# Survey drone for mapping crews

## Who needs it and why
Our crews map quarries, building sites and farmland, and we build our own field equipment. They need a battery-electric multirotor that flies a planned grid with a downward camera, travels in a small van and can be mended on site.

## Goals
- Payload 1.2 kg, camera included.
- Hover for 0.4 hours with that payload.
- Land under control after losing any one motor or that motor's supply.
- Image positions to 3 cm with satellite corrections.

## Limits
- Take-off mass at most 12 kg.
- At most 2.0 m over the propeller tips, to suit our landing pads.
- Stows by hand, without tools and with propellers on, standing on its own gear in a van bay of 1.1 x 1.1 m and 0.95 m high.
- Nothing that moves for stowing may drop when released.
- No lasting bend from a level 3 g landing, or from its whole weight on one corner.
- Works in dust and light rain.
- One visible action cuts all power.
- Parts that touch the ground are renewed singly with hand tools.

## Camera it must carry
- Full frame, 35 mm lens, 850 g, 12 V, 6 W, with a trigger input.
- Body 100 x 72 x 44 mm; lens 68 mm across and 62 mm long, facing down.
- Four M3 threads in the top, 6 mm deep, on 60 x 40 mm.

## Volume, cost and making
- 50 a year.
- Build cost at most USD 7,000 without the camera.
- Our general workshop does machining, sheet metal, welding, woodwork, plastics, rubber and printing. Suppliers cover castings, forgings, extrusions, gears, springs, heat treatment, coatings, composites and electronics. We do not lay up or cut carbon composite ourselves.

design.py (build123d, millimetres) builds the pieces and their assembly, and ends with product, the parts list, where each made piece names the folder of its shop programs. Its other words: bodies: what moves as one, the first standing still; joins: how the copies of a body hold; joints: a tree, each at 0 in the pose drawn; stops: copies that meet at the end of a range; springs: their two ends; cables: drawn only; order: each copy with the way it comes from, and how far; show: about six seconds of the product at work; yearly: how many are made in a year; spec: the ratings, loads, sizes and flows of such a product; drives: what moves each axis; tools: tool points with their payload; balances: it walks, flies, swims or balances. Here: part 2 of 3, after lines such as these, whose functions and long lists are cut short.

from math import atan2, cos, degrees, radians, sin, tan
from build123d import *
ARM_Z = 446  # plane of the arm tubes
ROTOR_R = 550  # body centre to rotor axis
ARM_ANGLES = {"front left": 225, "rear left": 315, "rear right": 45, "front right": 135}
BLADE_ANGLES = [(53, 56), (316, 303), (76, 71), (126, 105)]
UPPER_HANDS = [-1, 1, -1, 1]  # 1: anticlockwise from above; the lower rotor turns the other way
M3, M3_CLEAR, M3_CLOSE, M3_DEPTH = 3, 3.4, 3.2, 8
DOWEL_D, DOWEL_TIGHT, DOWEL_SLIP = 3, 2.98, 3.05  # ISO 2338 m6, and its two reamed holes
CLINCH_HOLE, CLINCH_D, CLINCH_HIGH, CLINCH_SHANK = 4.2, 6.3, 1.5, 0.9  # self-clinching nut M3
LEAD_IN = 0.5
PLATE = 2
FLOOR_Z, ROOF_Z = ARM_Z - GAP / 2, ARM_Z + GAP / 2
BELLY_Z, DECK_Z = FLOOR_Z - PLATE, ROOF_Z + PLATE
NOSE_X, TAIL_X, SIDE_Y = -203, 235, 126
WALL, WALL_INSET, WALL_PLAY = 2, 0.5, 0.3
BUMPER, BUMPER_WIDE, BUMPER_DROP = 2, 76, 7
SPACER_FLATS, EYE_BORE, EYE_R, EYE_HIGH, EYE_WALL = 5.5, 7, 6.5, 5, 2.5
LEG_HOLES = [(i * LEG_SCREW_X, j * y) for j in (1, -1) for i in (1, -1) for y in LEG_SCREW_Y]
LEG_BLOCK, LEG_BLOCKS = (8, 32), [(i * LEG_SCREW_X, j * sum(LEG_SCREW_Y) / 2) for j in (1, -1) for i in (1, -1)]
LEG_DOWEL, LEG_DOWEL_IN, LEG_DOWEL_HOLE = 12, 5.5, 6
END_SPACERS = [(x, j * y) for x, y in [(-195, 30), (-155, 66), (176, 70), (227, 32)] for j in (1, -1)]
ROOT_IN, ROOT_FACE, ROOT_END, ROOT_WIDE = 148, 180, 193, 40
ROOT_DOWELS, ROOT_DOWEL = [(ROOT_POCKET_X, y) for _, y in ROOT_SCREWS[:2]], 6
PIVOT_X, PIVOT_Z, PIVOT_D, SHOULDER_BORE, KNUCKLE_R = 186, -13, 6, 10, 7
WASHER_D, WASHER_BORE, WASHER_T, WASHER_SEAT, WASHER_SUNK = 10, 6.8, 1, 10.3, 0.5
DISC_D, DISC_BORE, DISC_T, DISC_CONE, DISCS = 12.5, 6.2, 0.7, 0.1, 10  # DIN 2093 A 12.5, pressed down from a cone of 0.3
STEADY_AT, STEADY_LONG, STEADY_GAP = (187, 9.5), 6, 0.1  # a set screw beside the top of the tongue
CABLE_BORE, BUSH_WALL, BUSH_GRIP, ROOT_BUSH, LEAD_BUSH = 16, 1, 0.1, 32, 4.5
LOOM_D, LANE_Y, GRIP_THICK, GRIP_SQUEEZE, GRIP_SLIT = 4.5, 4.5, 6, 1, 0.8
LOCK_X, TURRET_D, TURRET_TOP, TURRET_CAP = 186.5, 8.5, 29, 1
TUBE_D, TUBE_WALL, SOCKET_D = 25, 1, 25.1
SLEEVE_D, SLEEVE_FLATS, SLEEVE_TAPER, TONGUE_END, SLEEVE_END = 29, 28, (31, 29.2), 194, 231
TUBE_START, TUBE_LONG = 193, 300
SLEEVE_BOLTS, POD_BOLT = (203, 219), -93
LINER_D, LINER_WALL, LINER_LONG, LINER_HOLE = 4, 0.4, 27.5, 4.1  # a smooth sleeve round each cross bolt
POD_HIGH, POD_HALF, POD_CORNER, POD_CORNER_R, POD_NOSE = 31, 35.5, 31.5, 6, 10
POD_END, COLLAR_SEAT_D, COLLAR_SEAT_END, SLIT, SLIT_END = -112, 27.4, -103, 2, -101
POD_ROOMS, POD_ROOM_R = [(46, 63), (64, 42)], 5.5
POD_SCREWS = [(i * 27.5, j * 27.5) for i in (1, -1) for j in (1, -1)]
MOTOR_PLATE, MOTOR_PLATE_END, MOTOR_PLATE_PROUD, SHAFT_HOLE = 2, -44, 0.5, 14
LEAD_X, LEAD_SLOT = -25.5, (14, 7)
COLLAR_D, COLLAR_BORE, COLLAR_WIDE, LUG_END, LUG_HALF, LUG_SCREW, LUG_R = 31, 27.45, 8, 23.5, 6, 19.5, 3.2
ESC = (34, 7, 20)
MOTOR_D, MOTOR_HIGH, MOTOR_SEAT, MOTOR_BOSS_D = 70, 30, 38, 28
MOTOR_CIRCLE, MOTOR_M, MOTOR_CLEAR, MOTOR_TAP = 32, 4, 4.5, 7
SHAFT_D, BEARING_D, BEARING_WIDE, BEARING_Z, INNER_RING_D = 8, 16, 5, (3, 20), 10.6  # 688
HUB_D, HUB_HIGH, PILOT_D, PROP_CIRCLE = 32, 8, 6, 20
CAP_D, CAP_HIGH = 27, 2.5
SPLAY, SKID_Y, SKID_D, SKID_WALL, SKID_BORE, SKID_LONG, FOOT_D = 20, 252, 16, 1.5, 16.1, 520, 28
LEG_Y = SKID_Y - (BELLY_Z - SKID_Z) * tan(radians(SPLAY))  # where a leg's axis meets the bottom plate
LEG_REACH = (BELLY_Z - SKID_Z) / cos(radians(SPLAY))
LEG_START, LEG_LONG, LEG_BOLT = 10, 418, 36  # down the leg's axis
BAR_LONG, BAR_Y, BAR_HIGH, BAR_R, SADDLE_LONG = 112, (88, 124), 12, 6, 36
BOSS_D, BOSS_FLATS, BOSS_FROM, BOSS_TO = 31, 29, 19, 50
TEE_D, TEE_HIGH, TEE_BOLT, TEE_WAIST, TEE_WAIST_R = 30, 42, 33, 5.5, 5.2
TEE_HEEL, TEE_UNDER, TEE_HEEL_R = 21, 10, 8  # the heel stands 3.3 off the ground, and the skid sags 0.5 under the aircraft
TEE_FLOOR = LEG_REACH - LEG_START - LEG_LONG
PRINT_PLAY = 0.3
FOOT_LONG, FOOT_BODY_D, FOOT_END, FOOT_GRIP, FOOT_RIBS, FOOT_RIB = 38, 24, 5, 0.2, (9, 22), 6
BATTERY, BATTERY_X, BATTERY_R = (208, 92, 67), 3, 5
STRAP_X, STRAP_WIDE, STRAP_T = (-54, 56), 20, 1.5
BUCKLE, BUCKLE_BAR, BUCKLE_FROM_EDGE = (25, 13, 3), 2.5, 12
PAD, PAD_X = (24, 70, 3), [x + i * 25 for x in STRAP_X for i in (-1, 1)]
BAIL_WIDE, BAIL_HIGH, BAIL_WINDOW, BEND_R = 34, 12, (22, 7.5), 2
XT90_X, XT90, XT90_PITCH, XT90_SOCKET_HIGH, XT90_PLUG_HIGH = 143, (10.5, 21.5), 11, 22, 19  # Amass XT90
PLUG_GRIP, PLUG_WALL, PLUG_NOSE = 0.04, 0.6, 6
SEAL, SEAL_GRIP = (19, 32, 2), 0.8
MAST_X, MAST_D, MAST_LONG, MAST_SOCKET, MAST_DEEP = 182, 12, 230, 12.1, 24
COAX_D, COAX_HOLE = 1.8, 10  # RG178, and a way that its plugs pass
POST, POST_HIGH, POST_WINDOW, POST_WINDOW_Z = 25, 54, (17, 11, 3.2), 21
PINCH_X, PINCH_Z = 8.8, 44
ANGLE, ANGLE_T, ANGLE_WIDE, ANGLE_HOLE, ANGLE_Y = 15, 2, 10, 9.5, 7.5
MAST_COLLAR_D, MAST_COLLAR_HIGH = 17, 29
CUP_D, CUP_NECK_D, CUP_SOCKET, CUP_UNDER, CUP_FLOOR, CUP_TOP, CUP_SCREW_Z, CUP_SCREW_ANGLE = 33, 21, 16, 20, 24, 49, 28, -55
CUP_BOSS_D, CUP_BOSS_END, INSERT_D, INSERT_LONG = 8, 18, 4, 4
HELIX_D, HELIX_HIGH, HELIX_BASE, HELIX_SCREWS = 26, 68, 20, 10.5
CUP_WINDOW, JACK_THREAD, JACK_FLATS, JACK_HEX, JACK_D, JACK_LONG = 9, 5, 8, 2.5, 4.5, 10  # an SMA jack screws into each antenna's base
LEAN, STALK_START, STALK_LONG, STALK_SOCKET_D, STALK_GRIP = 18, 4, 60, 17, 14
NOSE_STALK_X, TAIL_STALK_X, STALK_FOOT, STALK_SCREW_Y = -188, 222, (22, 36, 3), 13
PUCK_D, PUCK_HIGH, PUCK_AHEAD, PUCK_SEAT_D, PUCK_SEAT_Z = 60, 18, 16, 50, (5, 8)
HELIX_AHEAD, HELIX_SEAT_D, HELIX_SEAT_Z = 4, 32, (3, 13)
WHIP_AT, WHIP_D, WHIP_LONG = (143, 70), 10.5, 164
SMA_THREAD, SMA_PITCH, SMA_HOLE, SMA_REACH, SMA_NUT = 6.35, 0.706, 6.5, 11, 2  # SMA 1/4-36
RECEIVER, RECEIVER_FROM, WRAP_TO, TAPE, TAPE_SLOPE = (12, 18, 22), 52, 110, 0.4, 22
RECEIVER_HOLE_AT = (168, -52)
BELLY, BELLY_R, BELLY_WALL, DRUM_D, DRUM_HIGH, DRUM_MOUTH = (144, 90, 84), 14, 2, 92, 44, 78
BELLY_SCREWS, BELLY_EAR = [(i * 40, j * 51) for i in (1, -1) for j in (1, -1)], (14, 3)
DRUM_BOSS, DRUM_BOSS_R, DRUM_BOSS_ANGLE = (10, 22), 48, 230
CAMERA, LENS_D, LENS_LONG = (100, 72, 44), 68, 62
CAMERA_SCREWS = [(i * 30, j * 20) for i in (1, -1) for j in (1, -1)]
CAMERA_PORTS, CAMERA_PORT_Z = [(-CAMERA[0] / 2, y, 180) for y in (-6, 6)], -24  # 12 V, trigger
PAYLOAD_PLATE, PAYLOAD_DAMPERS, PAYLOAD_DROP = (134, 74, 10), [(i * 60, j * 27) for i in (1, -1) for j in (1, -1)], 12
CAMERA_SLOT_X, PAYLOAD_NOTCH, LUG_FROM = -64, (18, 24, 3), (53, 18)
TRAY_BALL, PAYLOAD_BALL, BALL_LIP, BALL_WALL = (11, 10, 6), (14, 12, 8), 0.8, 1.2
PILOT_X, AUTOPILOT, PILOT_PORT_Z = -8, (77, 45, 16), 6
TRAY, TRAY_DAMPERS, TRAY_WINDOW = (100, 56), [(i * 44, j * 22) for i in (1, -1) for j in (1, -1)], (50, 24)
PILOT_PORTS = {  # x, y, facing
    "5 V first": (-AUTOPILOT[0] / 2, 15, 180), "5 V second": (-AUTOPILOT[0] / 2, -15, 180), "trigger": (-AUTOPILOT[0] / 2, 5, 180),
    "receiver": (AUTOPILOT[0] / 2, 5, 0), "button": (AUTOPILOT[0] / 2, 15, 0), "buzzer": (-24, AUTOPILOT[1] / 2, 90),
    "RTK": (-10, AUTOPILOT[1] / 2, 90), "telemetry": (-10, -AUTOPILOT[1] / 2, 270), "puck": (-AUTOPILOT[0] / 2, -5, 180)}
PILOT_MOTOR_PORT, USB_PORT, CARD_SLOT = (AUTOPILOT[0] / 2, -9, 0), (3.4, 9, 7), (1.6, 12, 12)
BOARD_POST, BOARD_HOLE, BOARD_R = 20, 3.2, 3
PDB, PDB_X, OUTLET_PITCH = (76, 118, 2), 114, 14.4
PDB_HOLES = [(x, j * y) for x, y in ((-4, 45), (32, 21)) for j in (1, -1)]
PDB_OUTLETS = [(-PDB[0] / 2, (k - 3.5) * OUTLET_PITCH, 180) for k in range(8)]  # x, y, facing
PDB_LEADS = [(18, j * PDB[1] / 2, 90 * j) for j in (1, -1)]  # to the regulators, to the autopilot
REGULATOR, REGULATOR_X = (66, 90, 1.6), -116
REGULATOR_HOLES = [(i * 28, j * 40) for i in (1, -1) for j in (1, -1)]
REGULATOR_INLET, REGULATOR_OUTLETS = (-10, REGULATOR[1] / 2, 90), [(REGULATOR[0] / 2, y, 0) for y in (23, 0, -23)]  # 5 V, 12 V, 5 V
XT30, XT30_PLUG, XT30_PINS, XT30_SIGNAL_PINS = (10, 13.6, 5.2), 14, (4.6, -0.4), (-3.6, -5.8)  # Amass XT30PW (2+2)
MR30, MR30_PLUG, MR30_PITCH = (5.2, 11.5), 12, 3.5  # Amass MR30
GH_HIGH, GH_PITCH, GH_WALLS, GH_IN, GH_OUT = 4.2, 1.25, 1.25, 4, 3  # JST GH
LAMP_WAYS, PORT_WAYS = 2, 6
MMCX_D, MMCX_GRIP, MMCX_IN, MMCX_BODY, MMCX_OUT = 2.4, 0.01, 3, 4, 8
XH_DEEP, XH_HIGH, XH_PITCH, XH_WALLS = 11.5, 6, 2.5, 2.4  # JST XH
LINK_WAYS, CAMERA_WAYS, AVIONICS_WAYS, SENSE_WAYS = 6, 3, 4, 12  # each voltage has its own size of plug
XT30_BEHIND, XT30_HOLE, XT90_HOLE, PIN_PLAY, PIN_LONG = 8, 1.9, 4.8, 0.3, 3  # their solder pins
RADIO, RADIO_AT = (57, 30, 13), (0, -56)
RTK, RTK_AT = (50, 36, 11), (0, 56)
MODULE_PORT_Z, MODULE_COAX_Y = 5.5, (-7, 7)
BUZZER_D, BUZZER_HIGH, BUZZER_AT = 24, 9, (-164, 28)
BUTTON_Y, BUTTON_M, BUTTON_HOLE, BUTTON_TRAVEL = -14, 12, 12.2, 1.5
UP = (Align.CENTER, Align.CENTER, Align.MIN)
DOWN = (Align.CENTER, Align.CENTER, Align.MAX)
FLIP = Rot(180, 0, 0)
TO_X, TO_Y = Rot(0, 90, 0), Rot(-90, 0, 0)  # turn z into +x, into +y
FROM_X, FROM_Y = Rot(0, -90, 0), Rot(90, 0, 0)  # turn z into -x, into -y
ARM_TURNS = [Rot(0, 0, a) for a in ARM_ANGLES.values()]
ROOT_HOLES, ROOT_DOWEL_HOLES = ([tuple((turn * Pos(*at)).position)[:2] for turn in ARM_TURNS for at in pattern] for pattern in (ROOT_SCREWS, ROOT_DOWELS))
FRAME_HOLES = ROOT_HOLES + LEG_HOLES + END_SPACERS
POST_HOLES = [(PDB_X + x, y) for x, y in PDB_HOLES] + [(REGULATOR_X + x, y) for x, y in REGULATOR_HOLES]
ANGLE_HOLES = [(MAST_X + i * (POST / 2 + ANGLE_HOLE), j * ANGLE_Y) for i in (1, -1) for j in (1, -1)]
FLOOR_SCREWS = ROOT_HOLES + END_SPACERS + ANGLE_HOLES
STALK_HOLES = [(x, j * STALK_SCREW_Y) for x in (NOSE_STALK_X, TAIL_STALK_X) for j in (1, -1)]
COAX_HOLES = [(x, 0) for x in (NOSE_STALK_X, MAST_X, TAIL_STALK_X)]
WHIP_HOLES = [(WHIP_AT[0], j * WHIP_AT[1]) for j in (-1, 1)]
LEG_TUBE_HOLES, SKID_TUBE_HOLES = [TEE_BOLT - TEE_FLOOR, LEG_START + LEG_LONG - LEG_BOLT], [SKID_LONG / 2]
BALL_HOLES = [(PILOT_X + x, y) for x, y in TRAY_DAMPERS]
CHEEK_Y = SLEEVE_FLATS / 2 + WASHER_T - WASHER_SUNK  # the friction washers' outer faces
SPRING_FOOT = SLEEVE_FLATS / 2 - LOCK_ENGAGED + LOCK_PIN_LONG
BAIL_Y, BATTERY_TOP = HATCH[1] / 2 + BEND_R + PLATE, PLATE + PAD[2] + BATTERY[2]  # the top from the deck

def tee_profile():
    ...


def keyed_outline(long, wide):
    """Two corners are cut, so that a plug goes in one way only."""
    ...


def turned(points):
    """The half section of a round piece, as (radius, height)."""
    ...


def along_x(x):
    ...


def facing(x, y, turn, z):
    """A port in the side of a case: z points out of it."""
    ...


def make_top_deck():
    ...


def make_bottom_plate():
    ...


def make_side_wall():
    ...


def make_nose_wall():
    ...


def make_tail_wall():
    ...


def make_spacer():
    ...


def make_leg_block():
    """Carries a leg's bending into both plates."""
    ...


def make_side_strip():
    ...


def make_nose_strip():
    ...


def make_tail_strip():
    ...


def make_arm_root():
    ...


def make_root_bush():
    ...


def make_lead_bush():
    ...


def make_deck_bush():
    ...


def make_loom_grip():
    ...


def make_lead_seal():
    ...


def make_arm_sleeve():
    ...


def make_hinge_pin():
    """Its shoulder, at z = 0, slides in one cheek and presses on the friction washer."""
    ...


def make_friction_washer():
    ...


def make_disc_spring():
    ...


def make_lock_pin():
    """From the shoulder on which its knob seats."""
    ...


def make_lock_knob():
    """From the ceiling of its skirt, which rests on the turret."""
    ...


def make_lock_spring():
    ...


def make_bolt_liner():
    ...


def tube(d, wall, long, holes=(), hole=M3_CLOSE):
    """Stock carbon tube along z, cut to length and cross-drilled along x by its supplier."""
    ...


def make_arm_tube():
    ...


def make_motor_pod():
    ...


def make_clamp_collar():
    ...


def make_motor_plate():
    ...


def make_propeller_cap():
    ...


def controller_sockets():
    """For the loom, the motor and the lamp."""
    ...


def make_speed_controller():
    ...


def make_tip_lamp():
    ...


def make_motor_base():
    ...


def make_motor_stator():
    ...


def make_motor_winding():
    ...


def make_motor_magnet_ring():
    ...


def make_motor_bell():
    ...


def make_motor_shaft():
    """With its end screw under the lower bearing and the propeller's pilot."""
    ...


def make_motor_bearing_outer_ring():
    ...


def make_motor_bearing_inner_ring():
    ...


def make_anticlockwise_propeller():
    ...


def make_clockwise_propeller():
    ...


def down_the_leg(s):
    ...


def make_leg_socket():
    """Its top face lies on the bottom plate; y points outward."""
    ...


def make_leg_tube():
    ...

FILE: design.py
def make_skid_tube():
    return tube(SKID_D, SKID_WALL, SKID_LONG, SKID_TUBE_HOLES)


def make_skid_tee():
    """The skid runs along x and the leg along z; each is held by a cross bolt, so that either can be renewed."""
    with BuildPart() as tee:
        with BuildSketch(Plane.YZ):
            add(tee_profile())
        extrude(amount=BOSS_FLATS / 2, both=True)
        with BuildSketch(Plane.XY.offset(TEE_WAIST)):
            Circle(TEE_D)
            Circle(TEE_D / 2, mode=Mode.SUBTRACT)
        extrude(amount=TEE_HIGH, mode=Mode.SUBTRACT)
        with Locations((0, 0, TEE_HIGH)):
            CounterSinkHole(SOCKET_D / 2, SOCKET_D / 2 + LEAD_IN, TEE_HIGH - TEE_FLOOR, 90)
        with Locations(Pos(BOSS_FLATS / 2, 0, 0) * TO_X, Pos(-BOSS_FLATS / 2, 0, 0) * FROM_X):
            CounterSinkHole(SKID_BORE / 2, SKID_BORE / 2 + LEAD_IN, BOSS_FLATS / 2, 90)
        with Locations(FROM_Y, Pos(0, 0, TEE_BOLT) * TO_X):
            Hole(M3_CLOSE / 2)
    return tee.part


def make_skid_foot():
    """Open at z = 0, closed at the far end."""
    with BuildPart() as foot:
        Cylinder(FOOT_BODY_D / 2, FOOT_LONG, align=UP)
        fillet(foot.edges().sort_by(Axis.Z)[-1], 4)
        with Locations(*[(0, 0, z) for z in FOOT_RIBS]):
            Cylinder(FOOT_D / 2, FOOT_RIB, align=UP)
        fillet(foot.edges().filter_by(GeomType.CIRCLE).filter_by(lambda e: e.radius > FOOT_D / 2 - 0.1), 1.5)
        with Locations(Rot(180, 0, 0)):
            CounterSinkHole((SKID_D - FOOT_GRIP) / 2, SKID_D / 2 + 1, FOOT_LONG - FOOT_END, 90)
    return foot.part


# ================================================================ Battery

def make_battery():
    with BuildPart() as battery:
        Box(*BATTERY, align=UP)
        fillet(battery.edges(), BATTERY_R)
        with BuildSketch(along_x(BATTERY[0] / 2)):  # the open end of its shrink sleeve
            with Locations((10, BATTERY[2] / 2 - 2)):
                RectangleRounded(62, BATTERY[2] - 18, 12)
        extrude(amount=-1, mode=Mode.SUBTRACT)
    return battery.part


def make_battery_pad():
    with BuildPart() as pad:
        with BuildSketch():
            RectangleRounded(*PAD[:2], 6)
        extrude(amount=PAD[2])
    return pad.part


def make_battery_strap():
    """A closed loop round the battery and through two bails of the hatch, from the deck."""
    side = BATTERY[1] / 2
    half = [(side - BATTERY_R + 1, PLATE + PAD[2]), (BAIL_Y, BAIL_WINDOW[1]), (BAIL_Y, BAIL_HIGH), (side, BATTERY_TOP)]
    with BuildSketch() as inside:
        Polygon(*half, *[(-y, z) for y, z in half[::-1]], align=None)
        fillet(inside.vertices().group_by(Axis.Y)[-1], BATTERY_R)
    with BuildPart() as strap:
        with BuildSketch(Plane.YZ):
            add(inside.sketch)
            offset(amount=STRAP_T)
            add(inside.sketch, mode=Mode.SUBTRACT)
        extrude(amount=STRAP_WIDE / 2, both=True)
    return strap.part


def make_strap_buckle():
    with BuildPart() as buckle:
        with BuildSketch():
            RectangleRounded(*BUCKLE[:2], BUCKLE_BAR)
            Rectangle(*[side - 2 * BUCKLE_BAR for side in BUCKLE[:2]], mode=Mode.SUBTRACT)
        extrude(amount=BUCKLE[2])
    return buckle.part


def keyed_plug(long, wide, high):
    with BuildPart() as plug:
        extrude(keyed_outline(long, wide), amount=high, dir=(0, 0, 1))
    return plug.part


def make_socket_seal():
    """Lies on the deck and hugs the battery socket."""
    with BuildPart() as seal:
        with BuildSketch():
            RectangleRounded(*SEAL[:2], 6)
            add(keyed_outline(XT90[0] - SEAL_GRIP, XT90[1] - SEAL_GRIP), mode=Mode.SUBTRACT)
        extrude(amount=SEAL[2])
    return seal.part


def make_battery_socket():
    with BuildPart() as socket:
        add(keyed_plug(*XT90, XT90_SOCKET_HIGH))
        with Locations((0, 0, XT90_SOCKET_HIGH - 10)):
            add(keyed_plug(XT90[0] - 2, XT90[1] - 2, 10), mode=Mode.SUBTRACT)
        with GridLocations(0, XT90_PITCH, 1, 2):
            Cylinder((XT90_HOLE - PIN_PLAY) / 2, PIN_LONG, align=DOWN)
    return socket.part


def make_battery_plug():
    with BuildPart() as plug:
        add(keyed_plug(*XT90, XT90_PLUG_HIGH))
        with Locations((0, 0, -9.5)):
            add(keyed_plug(XT90[0] - 2 + PLUG_GRIP, XT90[1] - 2 + PLUG_GRIP, 9.5))
        with Locations((0, 0, 7)):
            with GridLocations(XT90[0], 3, 2, 4):
                Box(1, 1.4, 9, mode=Mode.SUBTRACT)  # finger grip
    return plug.part


def cased(size, r=2):
    with BuildPart() as case:
        Box(*size, align=UP)
        fillet(case.edges().filter_by(Axis.Z), r)
        chamfer(case.edges().group_by(Axis.Z)[-1], r / 3)
    return case.part


# ================================================================ Masts and aerials

def make_mast_post():
    with BuildPart() as post:
        Box(POST, POST, POST_HIGH, align=UP)
        with Locations((0, 0, POST_HIGH)):
            CounterSinkHole(MAST_SOCKET / 2, MAST_SOCKET / 2 + LEAD_IN, MAST_DEEP, 90)
            Hole(COAX_HOLE / 2)
        with Locations((0, 0, POST_WINDOW_Z)):  # slit into two jaws, which flex beside the window
            Box(POST, SLIT, POST_HIGH, align=UP, mode=Mode.SUBTRACT)
        with BuildSketch(Plane.YZ):
            with Locations((0, POST_WINDOW_Z)):
                RectangleRounded(*POST_WINDOW)
        extrude(amount=POST, both=True, mode=Mode.SUBTRACT)
        with Locations(*[side * Pos(POST / 2, j * ANGLE_Y, ANGLE_HOLE) * TO_X for side in PolarLocations(0, 2).local_locations for j in (1, -1)]):
            Hole(M3 / 2, M3_DEPTH)
        with Locations(Location((PINCH_X, 0, PINCH_Z), (90, 0, 0))):
            Hole(M3_CLEAR / 2)
    return post.part


def make_mast_angle():
    with BuildPart() as angle:
        with BuildSketch(Plane.XZ):
            Polygon((0, 0), (ANGLE, 0), (ANGLE, ANGLE_T), (ANGLE_T, ANGLE_T), (ANGLE_T, ANGLE), (0, ANGLE), align=None)
        extrude(amount=ANGLE_WIDE / 2, both=True)
        with Locations((ANGLE_HOLE, 0), Location((0, 0, ANGLE_HOLE), (0, 90, 0))):
            Hole(M3_CLEAR / 2)
    return angle.part


def make_mast_tube():
    return tube(MAST_D, TUBE_WALL, MAST_LONG)


def make_mast_collar():
    with BuildPart() as collar:
        Cylinder(MAST_COLLAR_D / 2, MAST_COLLAR_HIGH, align=UP)
        chamfer(collar.edges().sort_by(Axis.Z)[-1], 1)
        with Locations((0, 0, MAST_COLLAR_HIGH)):
            CounterSinkHole(MAST_SOCKET / 2, MAST_D / 2 + LEAD_IN, None, 90)
    return collar.part


def make_antenna_cup():
    """From the top of the mast tube."""
    r, neck, bore, hole = CUP_D / 2, CUP_NECK_D / 2, (HELIX_D + PRINT_PLAY) / 2, COAX_HOLE / 2
    socket = (MAST_D + PRINT_PLAY) / 2
    with BuildPart() as cup:
        revolve(turned([(socket + LEAD_IN, -CUP_SOCKET), (neck - 1, -CUP_SOCKET), (neck, 1 - CUP_SOCKET), (neck, CUP_UNDER), (r - 1, CUP_UNDER), (r, CUP_UNDER + 1),
                        (r, CUP_TOP - 1), (r - 1, CUP_TOP), (bore + LEAD_IN, CUP_TOP), (bore, CUP_TOP - LEAD_IN), (bore, CUP_FLOOR), (hole, CUP_FLOOR), (hole, 0),
                        (socket, 0), (socket, LEAD_IN - CUP_SOCKET)]))
        with BuildSketch(Plane.YZ):  # a window on the jack
            with Locations((0, CUP_UNDER / 2 + 1)):
                RectangleRounded(CUP_WINDOW, CUP_UNDER - 3, 2)
        extrude(amount=r, both=True, mode=Mode.SUBTRACT)
        with Locations(Rot(0, 0, CUP_SCREW_ANGLE) * Location((CUP_BOSS_END, 0, CUP_SCREW_Z), (0, 90, 0))):
            Cylinder(CUP_BOSS_D / 2, CUP_BOSS_END - r + 2, align=DOWN)
            CounterBoreHole(M3_CLEAR / 2, INSERT_D / 2, INSERT_LONG, CUP_BOSS_END - bore + 1)
    return cup.part


def make_cup_insert():
    with BuildPart() as insert:
        Cylinder(INSERT_D / 2, INSERT_LONG, align=DOWN)
        Hole(M3 / 2)
    return insert.part


def up_the_stalk(s):
    return Rot(0, LEAN, 0) * Pos(0, 0, s)


def make_stalk_foot():
    with BuildPart() as foot:
        with Locations(up_the_stalk(-STALK_START)):
            Cylinder(STALK_SOCKET_D / 2, 2 * STALK_START + STALK_GRIP, align=UP)
        split(bisect_by=Plane.XY)
        with BuildSketch():
            RectangleRounded(*STALK_FOOT[:2], 5)
        extrude(amount=STALK_FOOT[2])
        with Locations(up_the_stalk(STALK_START + STALK_GRIP)):
            CounterSinkHole((MAST_D + PRINT_PLAY) / 2, MAST_D / 2 + LEAD_IN, STALK_GRIP, 90)
            Hole(COAX_HOLE / 2)
        with Locations((0, STALK_SCREW_Y), (0, -STALK_SCREW_Y)):
            Hole(M3_CLEAR / 2)
    return foot.part


def make_stalk_tube():
    return tube(MAST_D, TUBE_WALL, STALK_LONG)


def stalk_head(d, ahead, under, top):
    """A level disc on a socket that leans; the origin is the top of the stalk."""
    with BuildPart() as head:
        with Locations(up_the_stalk(-STALK_GRIP)):
            Cylinder(STALK_SOCKET_D / 2, 2 * STALK_GRIP, align=UP)
        split(bisect_by=Plane.XY.offset(under + 1), keep=Keep.BOTTOM)
        with Locations((ahead, 0, under)):
            Cylinder(d / 2, top - under, align=UP)
        with Locations(up_the_stalk(-STALK_GRIP) * Rot(180, 0, 0)):
            CounterSinkHole((MAST_D + PRINT_PLAY) / 2, MAST_D / 2 + LEAD_IN, STALK_GRIP, 90)
            Hole(COAX_HOLE / 2)
    return head.part


def make_puck_seat():
    return stalk_head(PUCK_SEAT_D, PUCK_AHEAD, *PUCK_SEAT_Z)


def make_antenna_seat():
    with BuildPart() as seat:
        add(stalk_head(HELIX_SEAT_D, HELIX_AHEAD, *HELIX_SEAT_Z))
        with Locations((HELIX_AHEAD, 0, HELIX_SEAT_Z[1])):
            CounterBoreHole(JACK_D / 2 + 1, COAX_HOLE / 2, 2 * JACK_HEX, JACK_LONG + 2)  # room for the jack
            with GridLocations(0, 2 * HELIX_SCREWS, 1, 2):
                Hole(1.4, HELIX_SEAT_Z[1] - HELIX_SEAT_Z[0])  # M2.5 clearance
    return seat.part


def make_gnss_puck():
    with BuildPart() as puck:
        Cylinder(PUCK_D / 2, PUCK_HIGH, align=UP)
        fillet(puck.edges().filter_by(GeomType.CIRCLE), 3)
    return puck.part


def make_helical_antenna():
    r = HELIX_D / 2
    with BuildPart() as antenna:
        revolve(turned([(0, 0), (r, 0), (r, HELIX_BASE - 1), (r - 1, HELIX_BASE), (r - 0.5, HELIX_BASE + 0.5), (r - 0.5, HELIX_HIGH), (0, HELIX_HIGH)]))
        fillet(antenna.edges().sort_by(Axis.Z)[-1], 2.5)
        with Locations(Rot(180, 0, 0)):
            with GridLocations(0, 2 * HELIX_SCREWS, 1, 2):
                Hole(1.25, 6)
            Hole(SMA_THREAD / 2, JACK_THREAD + 1)
    return antenna.part


def make_antenna_jack():
    """The end of a coaxial lead. It is screwed into its antenna on the bench, and the lead is then fed down the mast."""
    with BuildPart() as jack:
        with BuildSketch():
            RegularPolygon(JACK_FLATS / 2, 6, major_radius=False)
        extrude(amount=-JACK_HEX)
        Cylinder(SMA_THREAD / 2, JACK_THREAD, align=UP)
        Cylinder(JACK_D / 2, JACK_LONG, align=DOWN)
    return jack.part


def make_whip_aerial():
    with BuildPart() as whip:
        Cylinder(WHIP_D / 2, WHIP_LONG, align=DOWN)
        fillet(whip.edges().sort_by(Axis.Z)[0], 3)
        Hole(SMA_THREAD / 2, 8)
    return whip.part


def make_aerial_socket():
    with BuildPart() as socket:
        with BuildSketch():
            RegularPolygon(4.5, 6, major_radius=False)
        extrude(amount=2)
        Box(7, 7, 10, align=UP)
        Cylinder(SMA_THREAD / 2, SMA_REACH, align=DOWN)
    return socket.part


def make_aerial_nut():
    with BuildPart() as nut:
        with BuildSketch():
            RegularPolygon(4, 6, major_radius=False)
            Circle(SMA_THREAD / 2, mode=Mode.SUBTRACT)
        extrude(amount=-SMA_NUT)
    return nut.part


def make_control_receiver():
    return cased(RECEIVER)


def make_receiver_tape():
    """Wound round the leg and the receiver, and on down the leg; z runs up the leg from the tape's lower end."""
    far, half, plain = TUBE_D / 2 + RECEIVER[0], RECEIVER[1] / 2, WRAP_TO - RECEIVER_FROM - RECEIVER[2]
    with BuildPart() as tape:
        Cylinder(TUBE_D / 2 + TAPE, plain + RECEIVER[2], align=UP)
        with BuildSketch(Plane.XY.offset(plain - TAPE)):
            Polygon((0, -12), (far + TAPE, -half - TAPE), (far + TAPE, half + TAPE), (0, 12), align=None)
        extrude(amount=RECEIVER[2] + TAPE)
        with BuildSketch(Plane.XZ):  # where it is drawn from the receiver's corner down to the leg
            Polygon((TUBE_D / 2 - 3, plain - TAPE_SLOPE), (far + TAPE, plain - TAPE), (TUBE_D / 2 - 3, plain - TAPE), align=None)
        extrude(amount=half, both=True)
        Hole(TUBE_D / 2)
        with Locations((0, 0, plain)):
            Box(far, 2 * half, RECEIVER[2], align=(Align.MIN, Align.CENTER, Align.MIN), mode=Mode.SUBTRACT)
    return tape.part


# ================================================================ Belly and avionics

def belly_body(inset):
    long, wide, high = BELLY
    with BuildPart() as body:
        with BuildSketch():
            RectangleRounded(long - 2 * inset, wide - 2 * inset, BELLY_R - inset)
        extrude(amount=inset - high)
        fillet(body.edges().group_by(Axis.Z)[0], 8 - inset)
        with Locations((0, 0, 10 - high)):
            Cylinder(DRUM_D / 2 - 2 - inset, DRUM_HIGH + 10 - inset, align=DOWN)
        fillet(body.edges().group_by(Axis.Z)[0], 5 - inset)
    return body.part


def make_belly_housing():
    with BuildPart() as housing:
        add(belly_body(0))
        with BuildSketch():
            with Locations(*[(x, y - (4 if y > 0 else -4)) for x, y in BELLY_SCREWS]):
                SlotCenterToCenter(8, BELLY_EAR[0], rotation=90)
        extrude(amount=-BELLY_EAR[1])
        with BuildSketch(Plane.XY.offset(-BELLY[2] - DRUM_HIGH + 2)):
            with PolarLocations(DRUM_BOSS_R - DRUM_BOSS[0] / 2, 1, DRUM_BOSS_ANGLE):
                SlotCenterToCenter(DRUM_BOSS[0], DRUM_BOSS[0])
        extrude(amount=DRUM_BOSS[1])
        add(belly_body(BELLY_WALL), mode=Mode.SUBTRACT)
        Hole(DRUM_MOUTH / 2)
        with BuildSketch(Plane.XY.offset(-PAYLOAD_DROP - PAYLOAD_BALL[1])):  # four lugs, on which the camera's dampers stand
            RectangleRounded(BELLY[0] - BELLY_WALL, BELLY[1] - BELLY_WALL, BELLY_R - BELLY_WALL / 2)
            Rectangle(2 * LUG_FROM[0], BELLY[1], mode=Mode.SUBTRACT)
            Rectangle(BELLY[0], 2 * LUG_FROM[1], mode=Mode.SUBTRACT)
            with Locations(*PAYLOAD_DAMPERS):
                Circle(PAYLOAD_BALL[2] / 2, mode=Mode.SUBTRACT)
        extrude(amount=-PLATE)
        with Locations(*BELLY_SCREWS):
            Hole(M3_CLEAR / 2)
    return housing.part


def make_payload_plate():
    with BuildPart() as plate:
        with BuildSketch():
            RectangleRounded(*PAYLOAD_PLATE)
            with Locations((CAMERA_SLOT_X, 0)):
                RectangleRounded(*PAYLOAD_NOTCH, mode=Mode.SUBTRACT)
        extrude(amount=PLATE)
        with Locations(*CAMERA_SCREWS):
            Hole(M3_CLEAR / 2)
        with Locations(*PAYLOAD_DAMPERS):
            Hole(PAYLOAD_BALL[2] / 2)
    return plate.part


def make_autopilot_tray():
    with BuildPart() as tray:
        with BuildSketch():
            RectangleRounded(*TRAY, 6)
            RectangleRounded(*TRAY_WINDOW, 6, mode=Mode.SUBTRACT)
        extrude(amount=PLATE)
        with Locations(*TRAY_DAMPERS):
            Hole(TRAY_BALL[2] / 2)
    return tray.part

def damping_ball(d, high, neck):
    """A hollow barrel with a neck and a lip at each end, which are pulled through the plates; from the lower plate's top."""
    r, t = (neck + BUSH_GRIP) / 2, BALL_WALL
    lip, end = r + BALL_LIP, -PLATE - t
    with BuildPart() as ball:
        with BuildSketch(Plane.XZ):
            with BuildLine():
                Polyline((lip, 0), (r, 0), (r, -PLATE), (lip, -PLATE), (r, end), (r - t, end), (r - t, t))
                mirror(about=Plane.XZ.offset(-high / 2))
                ThreePointArc((lip, 0), (d / 2, high / 2), (lip, high))
                ThreePointArc((r - t, t), (d / 2 - t, high / 2), (r - t, high - t))
            make_face()
        revolve()
    return ball.part


def make_damper():
    return damping_ball(*TRAY_BALL)


def make_payload_damper():
    return damping_ball(*PAYLOAD_BALL)


def make_survey_camera():
    with BuildPart() as camera:
        Box(*CAMERA, align=DOWN)
        fillet(camera.edges().filter_by(Axis.Z), 5)
        top, r = -CAMERA[2], LENS_D / 2
        revolve(turned([(0, top - LENS_LONG + 2), (r - 8, top - LENS_LONG + 4), (r - 3, top - LENS_LONG), (r, top - LENS_LONG), (r, top - 8), (r - 3, top - 6), (r - 3, top), (0, top)]))
        with Locations(*CAMERA_SCREWS):
            Hole(M3 / 2, 6)
        with Locations(*[facing(*port, CAMERA_PORT_Z) for port in CAMERA_PORTS]):
            add(signal_port(PORT_WAYS), mode=Mode.SUBTRACT)
    return camera.part


def make_autopilot():
    with BuildPart() as autopilot:
        add(cased(AUTOPILOT, 3))
        with Locations(*[facing(*port, PILOT_PORT_Z) for port in PILOT_PORTS.values()]):
            add(signal_port(PORT_WAYS), mode=Mode.SUBTRACT)
        add(facing(*PILOT_MOTOR_PORT, PILOT_PORT_Z) * signal_port(SENSE_WAYS), mode=Mode.SUBTRACT)
        for slot, x in ((USB_PORT, 10), (CARD_SLOT, -10)):  # under the hatch
            with Locations((x, 0, AUTOPILOT[2])):
                Box(*slot, align=DOWN, mode=Mode.SUBTRACT)
    return autopilot.part


def board(size, holes):
    with BuildPart() as laminate:
        with BuildSketch():
            RectangleRounded(*size[:2], BOARD_R)
        extrude(amount=size[2])
        with Locations(*holes):
            Hole(BOARD_HOLE / 2)
    return laminate.part


def make_distribution_board():
    with BuildPart() as pdb:
        add(board(PDB, PDB_HOLES))
        with Locations(*[(XT90_X - PDB_X, j * XT90_PITCH / 2) for j in (1, -1)]):
            Hole(XT90_HOLE / 2)
        with Locations(*[Location((x, y), turn) * Pos(-XT30_BEHIND, pin) for x, y, turn in PDB_OUTLETS for pin in XT30_PINS]):
            Hole(XT30_HOLE / 2)
    return pdb.part


def make_regulator_board():
    return board(REGULATOR, REGULATOR_HOLES)


def make_board_post():
    with BuildPart() as post:
        with BuildSketch():
            RegularPolygon(SPACER_FLATS / 2, 6, major_radius=False)
            Circle(M3 / 2, mode=Mode.SUBTRACT)
        extrude(amount=BOARD_POST)
    return post.part


def plug_nose(high, wide):
    return keyed_plug(high - 2 * PLUG_WALL, wide - 2 * PLUG_WALL, PLUG_NOSE)


def power_plug(high, wide, long):
    """Goes over a socket's nose; from the socket's shoulder."""
    with BuildPart() as plug:
        add(keyed_plug(high, wide, long))
        add(plug_nose(high - PLUG_GRIP, wide - PLUG_GRIP), mode=Mode.SUBTRACT)
    return plug.part


def make_arm_socket():
    """Its shoulder lies at the board's edge, and its nose points along x."""
    with BuildPart() as socket:
        Box(*XT30, align=(Align.MAX, Align.CENTER, Align.MIN))
        add(facing(0, 0, 0, XT30[2] / 2) * plug_nose(XT30[2], XT30[1]))
        with Locations(*[(-XT30_BEHIND, pin) for pin in XT30_PINS]):
            Cylinder((XT30_HOLE - PIN_PLAY) / 2, PIN_LONG, align=DOWN)
    return socket.part


def make_arm_plug():
    return power_plug(XT30[2], XT30[1], XT30_PLUG)


def make_motor_plug():
    return power_plug(*MR30, MR30_PLUG)


def signal_port(ways, grip=0, out=0):
    """The room of a JST GH plug, from the face of its case."""
    with BuildPart() as room:
        with Locations((0, 0, -GH_IN)):
            add(keyed_plug(GH_HIGH + grip, ways * GH_PITCH + GH_WALLS + grip, GH_IN + out))
    return room.part


def make_lamp_plug():
    return signal_port(LAMP_WAYS, PLUG_GRIP, GH_OUT)


def make_signal_plug():
    return signal_port(PORT_WAYS, PLUG_GRIP, GH_OUT)


def make_sense_plug():
    return signal_port(SENSE_WAYS, PLUG_GRIP, GH_OUT)


def make_coax_plug():
    with BuildPart() as plug:
        Cylinder((MMCX_D + MMCX_GRIP) / 2, MMCX_IN, align=DOWN)
        Cylinder(MMCX_BODY / 2, MMCX_OUT, align=UP)
    return plug.part


def lead_connector(ways):
    with BuildPart() as connector:
        Box(XH_DEEP, ways * XH_PITCH + XH_WALLS, XH_HIGH, align=(Align.MAX, Align.CENTER, Align.MIN))
        with Locations((0, 0, XH_HIGH)):
            with GridLocations(0, (ways - 1) * XH_PITCH + 0.5, 1, 2):
                Box(10, 1.2, 1.6, mode=Mode.SUBTRACT)  # keyways
    return connector.part


def make_link_connector():
    return lead_connector(LINK_WAYS)


def make_camera_connector():
    return lead_connector(CAMERA_WAYS)


def make_avionics_connector():
    return lead_connector(AVIONICS_WAYS)


def make_sense_connector():
    return lead_connector(SENSE_WAYS)


def module_ports(size):
    """The data port in the front end, and the two coaxial ports in the rear end."""
    return [facing(-size[0] / 2, 0, 180, MODULE_PORT_Z)] + [facing(size[0] / 2, y, 0, MODULE_PORT_Z) for y in MODULE_COAX_Y]


def radio_module(size):
    data, *coax = module_ports(size)
    with BuildPart() as module:
        add(cased(size))
        add(data * signal_port(PORT_WAYS), mode=Mode.SUBTRACT)
        with Locations(*coax):
            Hole(MMCX_D / 2, MMCX_IN)
    return module.part


def make_telemetry_radio():
    return radio_module(RADIO)


def make_rtk_receiver():
    return radio_module(RTK)


def make_buzzer():
    with BuildPart() as buzzer:
        Cylinder(BUZZER_D / 2, BUZZER_HIGH, align=UP)
        with Locations(Rot(180, 0, 0)):  # it sounds through a hole in the bottom plate
            Hole(2, 3)
    return buzzer.part


def make_arming_switch():
    with BuildPart() as switch:
        revolve(turned([(0, -18), (5, -18), (5, -12), (BUTTON_M / 2, -12), (BUTTON_M / 2, 0), (7, 0), (7, 0.7), (6.2, 1.5), (4.6, 1.5), (4.6, -1 - BUTTON_TRAVEL), (0, -1 - BUTTON_TRAVEL)]))
        with Locations((-2.5, 0, -18), (2.5, 0, -18)):
            Box(0.5, 2.2, 5, align=DOWN)
    return switch.part


def make_arming_button():
    with BuildPart() as button:
        with Locations((0, 0, -1)):
            Cylinder(4.5, 2.8, align=UP)
        fillet(button.edges().sort_by(Axis.Z)[-1], 0.25)
    return button.part


def make_arming_switch_nut():
    with BuildPart() as nut:
        with BuildSketch():
            RegularPolygon(7, 6, major_radius=False)
            Circle(BUTTON_M / 2 + 0.04, mode=Mode.SUBTRACT)
        extrude(amount=-3)
    return nut.part


# ================================================================ Standard fasteners

def screw(d, long, head, socket, depth):
    """head: its outline as (radius, height) from the bearing face up."""
    with BuildPart() as part:
        revolve(turned([(0, -long), (0.38 * d, -long), (d / 2, 0.12 * d - long), (d / 2, 0), *head, (0, head[-1][1])]))
        with BuildSketch(Plane.XY.offset(head[-1][1])):
            RegularPolygon(socket / 2, 6, major_radius=False)
        extrude(amount=-depth, mode=Mode.SUBTRACT)
    return part.part


def button_screw(d, long):  # ISO 7380
    r, k = 0.95 * d, 0.55 * d
    return screw(d, long, [(r, 0), (r, 0.15 * k), (0.8 * r, 0.65 * k), (0.45 * r, k)], {3: 2, 4: 2.5}[d], 0.6 * k)


def cap_screw(d, long):  # ISO 4762
    r = {2.5: 2.25, 3: 2.75}[d]
    return screw(d, long, [(r, 0), (r, 0.9 * d), (r - 0.1 * d, d)], {2.5: 2, 3: 2.5}[d], 0.5 * d)


def lock_nut(d, flats, hexagon, high):  # ISO 10511
    with BuildPart() as nut:
        with BuildSketch():
            RegularPolygon(flats / 2, 6, major_radius=False)
        extrude(amount=hexagon)
        Cylinder(flats / 2 - 0.25, high, align=UP)
        Hole(d / 2)
    return nut.part


def make_lock_nut():
    return lock_nut(M3, 5.5, 2.4, 4)


def make_hinge_nut():
    return lock_nut(PIVOT_D, 10, 5.2, 7)


def make_clinch_nut():
    with BuildPart() as nut:
        Cylinder(CLINCH_D / 2, CLINCH_HIGH, align=UP)
        Cylinder(CLINCH_HOLE / 2, CLINCH_SHANK, align=DOWN)
        Hole(M3 / 2)
    return nut.part


def dowel(long):  # ISO 2338
    with BuildPart() as pin:
        Cylinder(DOWEL_D / 2, long, align=UP)
        chamfer(pin.edges().filter_by(GeomType.CIRCLE), 0.3)
    return pin.part


def make_steady_screw():  # ISO 4026
    return screw(M3, STEADY_LONG, [(0.4 * M3, 0)], 1.5, 2)


def knurled(d, high):
    with BuildPart() as head:
        Cylinder(d / 2, high, align=UP)
        chamfer(head.edges().filter_by(GeomType.CIRCLE), LEAD_IN)
        with PolarLocations(d / 2 + 0.3, 10):
            Hole(0.8)
    return head.part


def make_mast_thumb_screw():
    with BuildPart() as part:
        add(knurled(10, 9))
        Cylinder(M3 / 2, 30, align=DOWN)
    return part.part


def make_mast_thumb_nut():
    with BuildPart() as nut:
        add(knurled(8, 5))
        Hole(M3 / 2)
    return nut.part


# ================================================================ Places

ARMS = [Pos(0, 0, ARM_Z) * turn for turn in ARM_TURNS]
PODS = [arm * Pos(ROTOR_R, 0, 0) for arm in ARMS]
SIDES = [pod * side for pod in PODS for side in (Location(), FLIP)]  # upper, lower, upper, ...: z points away from the pod
MOTORS = [side * Pos(0, 0, POD_HIGH / 2 + MOTOR_PLATE) for side in SIDES]
BLADE_TURNS = [angle - arm for arm, pair in zip(ARM_ANGLES.values(), BLADE_ANGLES) for angle in pair]
HANDS = [hand * way for hand in UPPER_HANDS for way in (1, -1)]
ROTORS = [motor * Rot(0, 0, turn * (-1) ** j) for j, (motor, turn) in enumerate(zip(MOTORS, BLADE_TURNS))]
PROPELLERS = [rotor * Pos(0, 0, MOTOR_SEAT + HUB_HIGH / 2) * (FLIP if j % 2 else Location()) for j, rotor in enumerate(ROTORS)]
CAPS = [rotor * Pos(0, 0, MOTOR_SEAT + HUB_HIGH) for rotor in ROTORS]
COLLARS = [pod * Pos(COLLAR_SEAT_END - COLLAR_WIDE, 0, 0) * Plane.YZ.location for pod in PODS]
PINS = [arm * Pos(PIVOT_X, CHEEK_Y, PIVOT_Z) * TO_Y for arm in ARMS]
DISC_SEATS = [arm * Pos(PIVOT_X, -ROOT_WIDE / 2, PIVOT_Z) * FROM_Y for arm in ARMS]
STEADIES = [arm * Pos(STEADY_AT[0], SLEEVE_FLATS / 2 + STEADY_GAP + STEADY_LONG, STEADY_AT[1]) * TO_Y for arm in ARMS]
KNOBS = [arm * Pos(LOCK_X, 0, TURRET_TOP) for arm in ARMS]
ARM_BOLTS = [arm * Pos(x, 0, SLEEVE_FLATS / 2) for arm in ARMS for x in (*SLEEVE_BOLTS, ROTOR_R + POD_BOLT)]
CONTROLLERS = [side * Pos(0, (POD_ROOMS[0][1] - ESC[1]) / 2, 0) for side in SIDES]
LOOM_SOCKETS, PHASE_SOCKETS, LAMP_SOCKETS = ([esc * socket for esc in CONTROLLERS] for socket in controller_sockets())

LEGS = [Rot(0, 0, turn) * Pos(0, LEG_Y, BELLY_Z) for turn in (0, 180)]  # right, left
TEES = [leg * down_the_leg(LEG_REACH) for leg in LEGS]
LEG_BOLTS = [leg * down_the_leg(s) * Pos(-BOSS_FLATS / 2, 0, 0) * FROM_X for leg in LEGS for s in (LEG_BOLT, LEG_REACH - TEE_BOLT)]
SKID_BOLTS = [tee * Pos(0, TEE_HEEL / 2, 0) * TO_Y for tee in TEES]
WRAP = LEGS[1] * down_the_leg(WRAP_TO) * Rot(0, 0, 180)
RECEIVER_AT = WRAP * Pos((TUBE_D + RECEIVER[0]) / 2, 0, WRAP_TO - RECEIVER_FROM - RECEIVER[2])

MAST = Pos(MAST_X, 0, DECK_Z)
MAST_TOP = MAST * Pos(0, 0, POST_HIGH - MAST_DEEP + MAST_LONG) * Rot(0, 0, -45)
CUP_BOSS = MAST_TOP * Rot(0, 0, CUP_SCREW_ANGLE) * Pos(0, 0, CUP_SCREW_Z) * TO_X
ANGLES = [MAST * Rot(0, 0, turn) * Pos(POST / 2, j * ANGLE_Y, 0) for turn in (0, 180) for j in (1, -1)]
STALKS = [Pos(NOSE_STALK_X, 0, DECK_Z) * Rot(0, 0, 180), Pos(TAIL_STALK_X, 0, DECK_Z)]
STALK_TOPS = [stalk * Pos(up_the_stalk(STALK_START + STALK_LONG).position) for stalk in STALKS]
STALK_BOLTS = [Pos(x, y, DECK_Z + STALK_FOOT[2]) for x, y in STALK_HOLES]
HELICES = [MAST_TOP * Pos(0, 0, CUP_FLOOR), STALK_TOPS[1] * Pos(HELIX_AHEAD, 0, HELIX_SEAT_Z[1])]

BOARD_Z = FLOOR_Z + BOARD_POST
PDB_TOP, REGULATOR_TOP = BOARD_Z + PDB[2], BOARD_Z + REGULATOR[2]
OUTLETS = [Location((PDB_X + x, y, PDB_TOP), turn) for x, y, turn in PDB_OUTLETS]
OUTLET_PLUGS = [facing(PDB_X + x, y, turn, PDB_TOP + XT30[2] / 2) for x, y, turn in PDB_OUTLETS]
LINK_OUT, SENSE_OUT = [Location((PDB_X + x, y, PDB_TOP), turn) for x, y, turn in PDB_LEADS]
LINK_IN, FIRST_5V, CAMERA_OUT, SECOND_5V = [Location((REGULATOR_X + x, y, REGULATOR_TOP), turn) for x, y, turn in (REGULATOR_INLET, *REGULATOR_OUTLETS)]
TRAY_Z, PAYLOAD_Z = FLOOR_Z + TRAY_BALL[1], BELLY_Z - PAYLOAD_DROP
PILOT = Pos(PILOT_X, 0, TRAY_Z + PLATE)
SENSE_PORT = PILOT * facing(*PILOT_MOTOR_PORT, PILOT_PORT_Z)
RADIO_PORTS, RTK_PORTS = ([Pos(*at, FLOOR_Z) * port for port in module_ports(size)] for at, size in ((RADIO_AT, RADIO), (RTK_AT, RTK)))
SIGNAL_PORTS = {  # each with the unit that it is in
    **{name: ("Autopilot-1", PILOT * facing(*port, PILOT_PORT_Z)) for name, port in PILOT_PORTS.items()},
    "radio data": ("Telemetry radio-1", RADIO_PORTS[0]), "RTK data": ("RTK receiver-1", RTK_PORTS[0]),
    **{name: ("Survey camera-1", Pos(0, 0, PAYLOAD_Z) * facing(*port, CAMERA_PORT_Z)) for name, port in zip(("camera supply", "camera trigger"), CAMERA_PORTS)}}
COAX_PORTS = RADIO_PORTS[1:] + RTK_PORTS[1:]
LEAD_BUSHES = [side * Pos(LEAD_X, 0, POD_HIGH / 2) for side in SIDES] + [Pos(*at, FLOOR_Z) * FLIP for at in (RECEIVER_HOLE_AT, (CAMERA_SLOT_X, 0))]
HATCH_TOP = DECK_Z + PLATE
BATTERY_Z = HATCH_TOP + PAD[2]
STRAP_LEAN = degrees(atan2(BAIL_Y - BATTERY[1] / 2, BATTERY_TOP - BAIL_HIGH))
BUCKLES = [  # the front one on top, the rear one on the left side
    Pos(x, -BATTERY[1] / 2, DECK_Z + BATTERY_TOP) * Rot(turn, 0, 0) * Pos(0, side * BUCKLE_FROM_EDGE, STRAP_T)
    for x, turn, side in zip(STRAP_X, (0, 90 - STRAP_LEAN), (1, -1))]
PLUG_Z = PDB_TOP + XT90_SOCKET_HIGH
BUTTON = Pos(TAIL_X + BUMPER, BUTTON_Y, ARM_Z) * TO_X


def nut_under(place, grip):
    return place * Pos(0, 0, -grip) * FLIP


def square(circle):
    return PolarLocations(circle / 2, 4, 45).local_locations


if __name__ == "__main__":
    arm_root, arm_sleeve, hinge_pin, hinge_nut, steady_screw = make_arm_root(), make_arm_sleeve(), make_hinge_pin(), make_hinge_nut(), make_steady_screw()
    washer, disc, lock_pin, lock_knob, lock_spring = make_friction_washer(), make_disc_spring(), make_lock_pin(), make_lock_knob(), make_lock_spring()
    arm_tube, motor_pod, clamp_collar, motor_plate = make_arm_tube(), make_motor_pod(), make_clamp_collar(), make_motor_plate()
    controller, tip_lamp, propeller_cap = make_speed_controller(), make_tip_lamp(), make_propeller_cap()
    motor_base, stator, winding, magnet_ring = make_motor_base(), make_motor_stator(), make_motor_winding(), make_motor_magnet_ring()
    bell, shaft, outer_ring, inner_ring = make_motor_bell(), make_motor_shaft(), make_motor_bearing_outer_ring(), make_motor_bearing_inner_ring()
    anticlockwise, clockwise = make_anticlockwise_propeller(), make_clockwise_propeller()
    leg_socket, leg_tube, skid_tee, skid_tube, skid_foot = make_leg_socket(), make_leg_tube(), make_skid_tee(), make_skid_tube(), make_skid_foot()
    spacer, board_post, damper, strap, mast_angle = make_spacer(), make_board_post(), make_damper(), make_battery_strap(), make_mast_angle()
    stalk_foot, stalk_tube, helix, whip, aerial_socket = make_stalk_foot(), make_stalk_tube(), make_helical_antenna(), make_whip_aerial(), make_aerial_socket()
    side_wall, arm_socket, arm_plug, link_connector, nut = make_side_wall(), make_arm_socket(), make_arm_plug(), make_link_connector(), make_lock_nut()
    leg_block, aerial_nut, clinch_nut, root_dowel, leg_dowel = make_leg_block(), make_aerial_nut(), make_clinch_nut(), dowel(ROOT_DOWEL), dowel(LEG_DOWEL)
    liner, loom_grip, payload_damper, pad, buckle = make_bolt_liner(), make_loom_grip(), make_payload_damper(), make_battery_pad(), make_strap_buckle()
    motor_plug, lamp_plug, signal_plug, coax_plug, jack = make_motor_plug(), make_lamp_plug(), make_signal_plug(), make_coax_plug(), make_antenna_jack()
    avionics_connector, deck_bush = make_avionics_connector(), make_deck_bush()
    m3x6, m3x8, m3x10, m3x30, m3x35 = (button_screw(M3, long) for long in (6, 8, 10, 30, 35))
    m3x12, m3x16, m3x20 = (cap_screw(M3, long) for long in (12, 16, 20))
    m4x8, m25x14, root_bush, lead_bush = button_screw(MOTOR_M, 8), cap_screw(2.5, 14), make_root_bush(), make_lead_bush()

    assembly = Compound(children=[
        Pos(0, 0, BELLY_Z) * make_bottom_plate(),  # Bottom plate-1
        Pos(0, 0, ROOF_Z) * make_top_deck(),  # Top deck-1
        *[Location((0, 0, FLOOR_Z), turn) * side_wall for turn in (0, 180)],  # Side wall
        Pos(0, 0, FLOOR_Z) * make_nose_wall(),  # Nose wall-1
        Pos(0, 0, FLOOR_Z) * make_tail_wall(),  # Tail wall-1
        *[Pos(x, y, FLOOR_Z) * spacer for x, y in END_SPACERS + ANGLE_HOLES],  # Spacer
        *[Pos(x, y, FLOOR_Z) * leg_block for x, y in LEG_BLOCKS],  # Leg block
        *[Pos(x, y, FLOOR_Z + LEG_DOWEL_IN - LEG_DOWEL) * leg_dowel for x, y in LEG_BLOCKS],  # Leg dowel
        *[Pos(x, y, BELLY_Z) * FLIP * m3x8 for x, y in FLOOR_SCREWS],  # Floor screw, thread lock
        *[Pos(x, y, DECK_Z) * m3x8 for x, y in FRAME_HOLES],  # Deck screw, thread lock
        Pos(0, 0, DECK_Z) * make_side_strip(),  # Side strip-1
        Pos(0, 0, DECK_Z) * make_nose_strip(),  # Nose strip-1
        Pos(0, 0, DECK_Z) * make_tail_strip(),  # Tail strip-1
        *[Pos(x, y, ROOF_Z) * deck_bush for x, y in COAX_HOLES],  # Deck bush

        *[arm * arm_root for arm in ARMS],  # Arm root
        *[arm * Pos(ROOT_IN, 0, 0) * TO_X * root_bush for arm in ARMS],  # Root bush
        *[Pos(x, y, BELLY_Z) * root_dowel for x, y in ROOT_DOWEL_HOLES],  # Root dowel
        *[pin * hinge_pin for pin in PINS],  # Hinge pin
        *[pin * Pos(0, 0, z) * washer for pin in PINS for z in (-WASHER_T, -2 * CHEEK_Y)],  # Friction washer
        *[seat * Pos(0, 0, k * DISC_T) * disc for seat in DISC_SEATS for k in range(DISCS)],  # Disc spring
        *[seat * Pos(0, 0, DISCS * DISC_T + DISC_CONE) * hinge_nut for seat in DISC_SEATS],  # Hinge nut
        *[place * steady_screw for place in STEADIES],  # Steady screw, thread lock
        *[knob * lock_knob for knob in KNOBS],  # Lock knob
        *[knob * lock_pin for knob in KNOBS],  # Lock pin
        *[arm * Pos(LOCK_X, 0, SPRING_FOOT) * lock_spring for arm in ARMS],  # Lock spring
        *[arm * arm_sleeve for arm in ARMS],  # Arm sleeve
        *[arm * Pos(TUBE_START, 0, 0) * TO_X * arm_tube for arm in ARMS],  # Arm tube
        *[place * m3x35 for place in ARM_BOLTS],  # Arm bolt
        *[nut_under(place, SLEEVE_FLATS) * nut for place in ARM_BOLTS],  # Arm nut
        *[place * Pos(0, 0, -(SLEEVE_FLATS + LINER_LONG) / 2) * liner for place in ARM_BOLTS],  # Bolt liner
        *[arm * Pos(TONGUE_END, 0, 0) * TO_X * loom_grip for arm in ARMS],  # Loom grip
        *[pod * motor_pod for pod in PODS],  # Motor pod
        *[collar * clamp_collar for collar in COLLARS],  # Clamp collar
        *[collar * Pos(LUG_SCREW, LUG_HALF, COLLAR_WIDE / 2) * TO_Y * m3x12 for collar in COLLARS],  # Collar screw, thread lock
        *[pod * Pos(POD_HALF, 0, 0) * tip_lamp for pod in PODS],  # Tip lamp
        *[place * controller for place in CONTROLLERS],  # Speed controller
        *[place * motor_plug for place in PHASE_SOCKETS],  # Motor plug
        *[place * lamp_plug for place in LAMP_SOCKETS[::2]],  # Lamp plug
        *[side * Pos(0, 0, POD_HIGH / 2) * motor_plate for side in SIDES],  # Motor plate
        *[place * lead_bush for place in LEAD_BUSHES],  # Lead bush
        *[motor * Pos(x, y) * m3x8 for motor in MOTORS for x, y in POD_SCREWS],  # Plate screw, thread lock
        *[motor * at * Pos(0, 0, -MOTOR_PLATE) * FLIP * m4x8 for motor in MOTORS for at in square(MOTOR_CIRCLE)],  # Motor screw, thread lock

        *[motor * motor_base for motor in MOTORS],  # Motor base
        *[motor * stator for motor in MOTORS],  # Motor stator
        *[motor * winding for motor in MOTORS],  # Motor winding
        *[motor * Pos(0, 0, z) * outer_ring for motor in MOTORS for z in BEARING_Z],  # Motor bearing outer ring
        *[rotor * Pos(0, 0, z) * inner_ring for rotor in ROTORS for z in BEARING_Z],  # Motor bearing inner ring
        *[rotor * shaft for rotor in ROTORS],  # Motor shaft
        *[rotor * magnet_ring for rotor in ROTORS],  # Motor magnet ring
        *[rotor * bell for rotor in ROTORS],  # Motor bell
        *[place * anticlockwise for place, hand in zip(PROPELLERS, HANDS) if hand > 0],  # Propeller CCW
        *[place * clockwise for place, hand in zip(PROPELLERS, HANDS) if hand < 0],  # Propeller CW
        *[cap * propeller_cap for cap in CAPS],  # Hub cap
        *[cap * at * Pos(0, 0, CAP_HIGH) * m3x16 for cap in CAPS for at in square(PROP_CIRCLE)],  # Hub screw, thread lock

        *[leg * leg_socket for leg in LEGS],  # Leg socket
        *[Pos(x, y, BELLY_Z - BAR_HIGH) * FLIP * m3x20 for x, y in LEG_HOLES],  # Leg screw, thread lock
        *[tee * Pos(0, 0, TEE_FLOOR) * leg_tube for tee in TEES],  # Leg tube
        *[place * m3x35 for place in LEG_BOLTS],  # Leg bolt
        *[nut_under(place, BOSS_FLATS) * nut for place in LEG_BOLTS],  # Leg nut
        *[tee * skid_tee for tee in TEES],  # Skid tee
        *[tee * Pos(-SKID_LONG / 2, 0, 0) * Plane.YZ.location * skid_tube for tee in TEES],  # Skid tube
        *[place * m3x30 for place in SKID_BOLTS],  # Skid bolt
        *[nut_under(place, TEE_HEEL) * nut for place in SKID_BOLTS],  # Skid nut
        *[tee * way * Pos(0, 0, SKID_LONG / 2 + FOOT_END - FOOT_LONG) * skid_foot for tee in TEES for way in (TO_X, FROM_X)],  # Skid foot
        RECEIVER_AT * make_control_receiver(),  # Control receiver-1
        WRAP * make_receiver_tape(),  # Receiver tape-1

        *[Pos(x, y, FLOOR_Z) * board_post for x, y in POST_HOLES],  # Board post
        *[Pos(x, y, BELLY_Z) * FLIP * m3x8 for x, y in POST_HOLES],  # Post screw, thread lock
        *[Pos(x, y, PDB_TOP if x > 0 else REGULATOR_TOP) * m3x8 for x, y in POST_HOLES],  # Board screw, thread lock

        Pos(PDB_X, 0, BOARD_Z) * make_distribution_board(),  # Distribution board-1
        Pos(REGULATOR_X, 0, BOARD_Z) * make_regulator_board(),  # Regulator board-1
        Pos(XT90_X, 0, PDB_TOP) * make_battery_socket(),  # Battery socket-1
        *[outlet * arm_socket for outlet in OUTLETS],  # Arm socket
        *[place * arm_plug for place in OUTLET_PLUGS + LOOM_SOCKETS],  # Arm plug
        *[place * link_connector for place in (LINK_OUT, LINK_IN)],  # Link connector
        SENSE_OUT * make_sense_connector(),  # Sense connector-1
        *[place * avionics_connector for place in (FIRST_5V, SECOND_5V)],  # Avionics connector
        CAMERA_OUT * make_camera_connector(),  # Camera connector-1
        *[Pos(x, y, FLOOR_Z) * damper for x, y in BALL_HOLES],  # Damper
        Pos(PILOT_X, 0, TRAY_Z) * make_autopilot_tray(),  # Autopilot tray-1
        PILOT * make_autopilot(),  # Autopilot-1
        SENSE_PORT * make_sense_plug(),  # Sense plug-1
        *[place * signal_plug for _, place in SIGNAL_PORTS.values()],  # Signal plug
        *[place * coax_plug for place in COAX_PORTS],  # Coax plug
        Pos(*RADIO_AT, FLOOR_Z) * make_telemetry_radio(),  # Telemetry radio-1
        Pos(*RTK_AT, FLOOR_Z) * make_rtk_receiver(),  # RTK receiver-1
        Pos(*BUZZER_AT, FLOOR_Z) * make_buzzer(),  # Buzzer-1
        BUTTON * make_arming_switch(),  # Arming switch-1
        BUTTON * make_arming_button(),  # Arming button-1
        BUTTON * Pos(0, 0, -BUMPER - WALL_INSET - WALL) * make_arming_switch_nut(),  # Arming switch nut-1
        *[Pos(x, y, FLOOR_Z) * aerial_socket for x, y in WHIP_HOLES],  # Aerial socket
        *[Pos(x, y, BELLY_Z) * aerial_nut for x, y in WHIP_HOLES],  # Aerial nut
        *[Pos(x, y, BELLY_Z - SMA_NUT) * whip for x, y in WHIP_HOLES],  # Whip aerial

        *[Pos(x, y, PAYLOAD_Z - PAYLOAD_BALL[1]) * payload_damper for x, y in PAYLOAD_DAMPERS],  # Payload damper
        Pos(0, 0, PAYLOAD_Z) * make_payload_plate(),  # Payload plate-1
        Pos(0, 0, PAYLOAD_Z) * make_survey_camera(),  # Survey camera-1
        *[Pos(x, y, PAYLOAD_Z + PLATE) * m3x6 for x, y in CAMERA_SCREWS],  # Camera screw, thread lock
        Pos(0, 0, BELLY_Z) * make_belly_housing(),  # Belly housing-1
        *[Pos(x, y, BELLY_Z - BELLY_EAR[1]) * FLIP * m3x8 for x, y in BELLY_SCREWS],  # Belly screw, thread lock
        *[Pos(x, y, FLOOR_Z) * clinch_nut for x, y in BELLY_SCREWS],  # Belly nut

        MAST * make_mast_post(),  # Mast post-1
        MAST * Pos(0, 0, POST_WINDOW_Z - POST_WINDOW[1] / 2 - GRIP_THICK) * make_lead_seal(),  # Lead seal-1
        *[place * mast_angle for place in ANGLES],  # Mast angle
        *[place * Pos(ANGLE_T, 0, ANGLE_HOLE) * TO_X * m3x8 for place in ANGLES],  # Mast screw, thread lock
        *[Pos(x, y, DECK_Z + ANGLE_T) * m3x10 for x, y in ANGLE_HOLES],  # Angle screw, thread lock
        MAST * Pos(PINCH_X, -POST / 2, PINCH_Z) * FROM_Y * make_mast_thumb_screw(),  # Mast thumb screw-1
        MAST * Pos(PINCH_X, POST / 2, PINCH_Z) * TO_Y * make_mast_thumb_nut(),  # Mast thumb nut-1
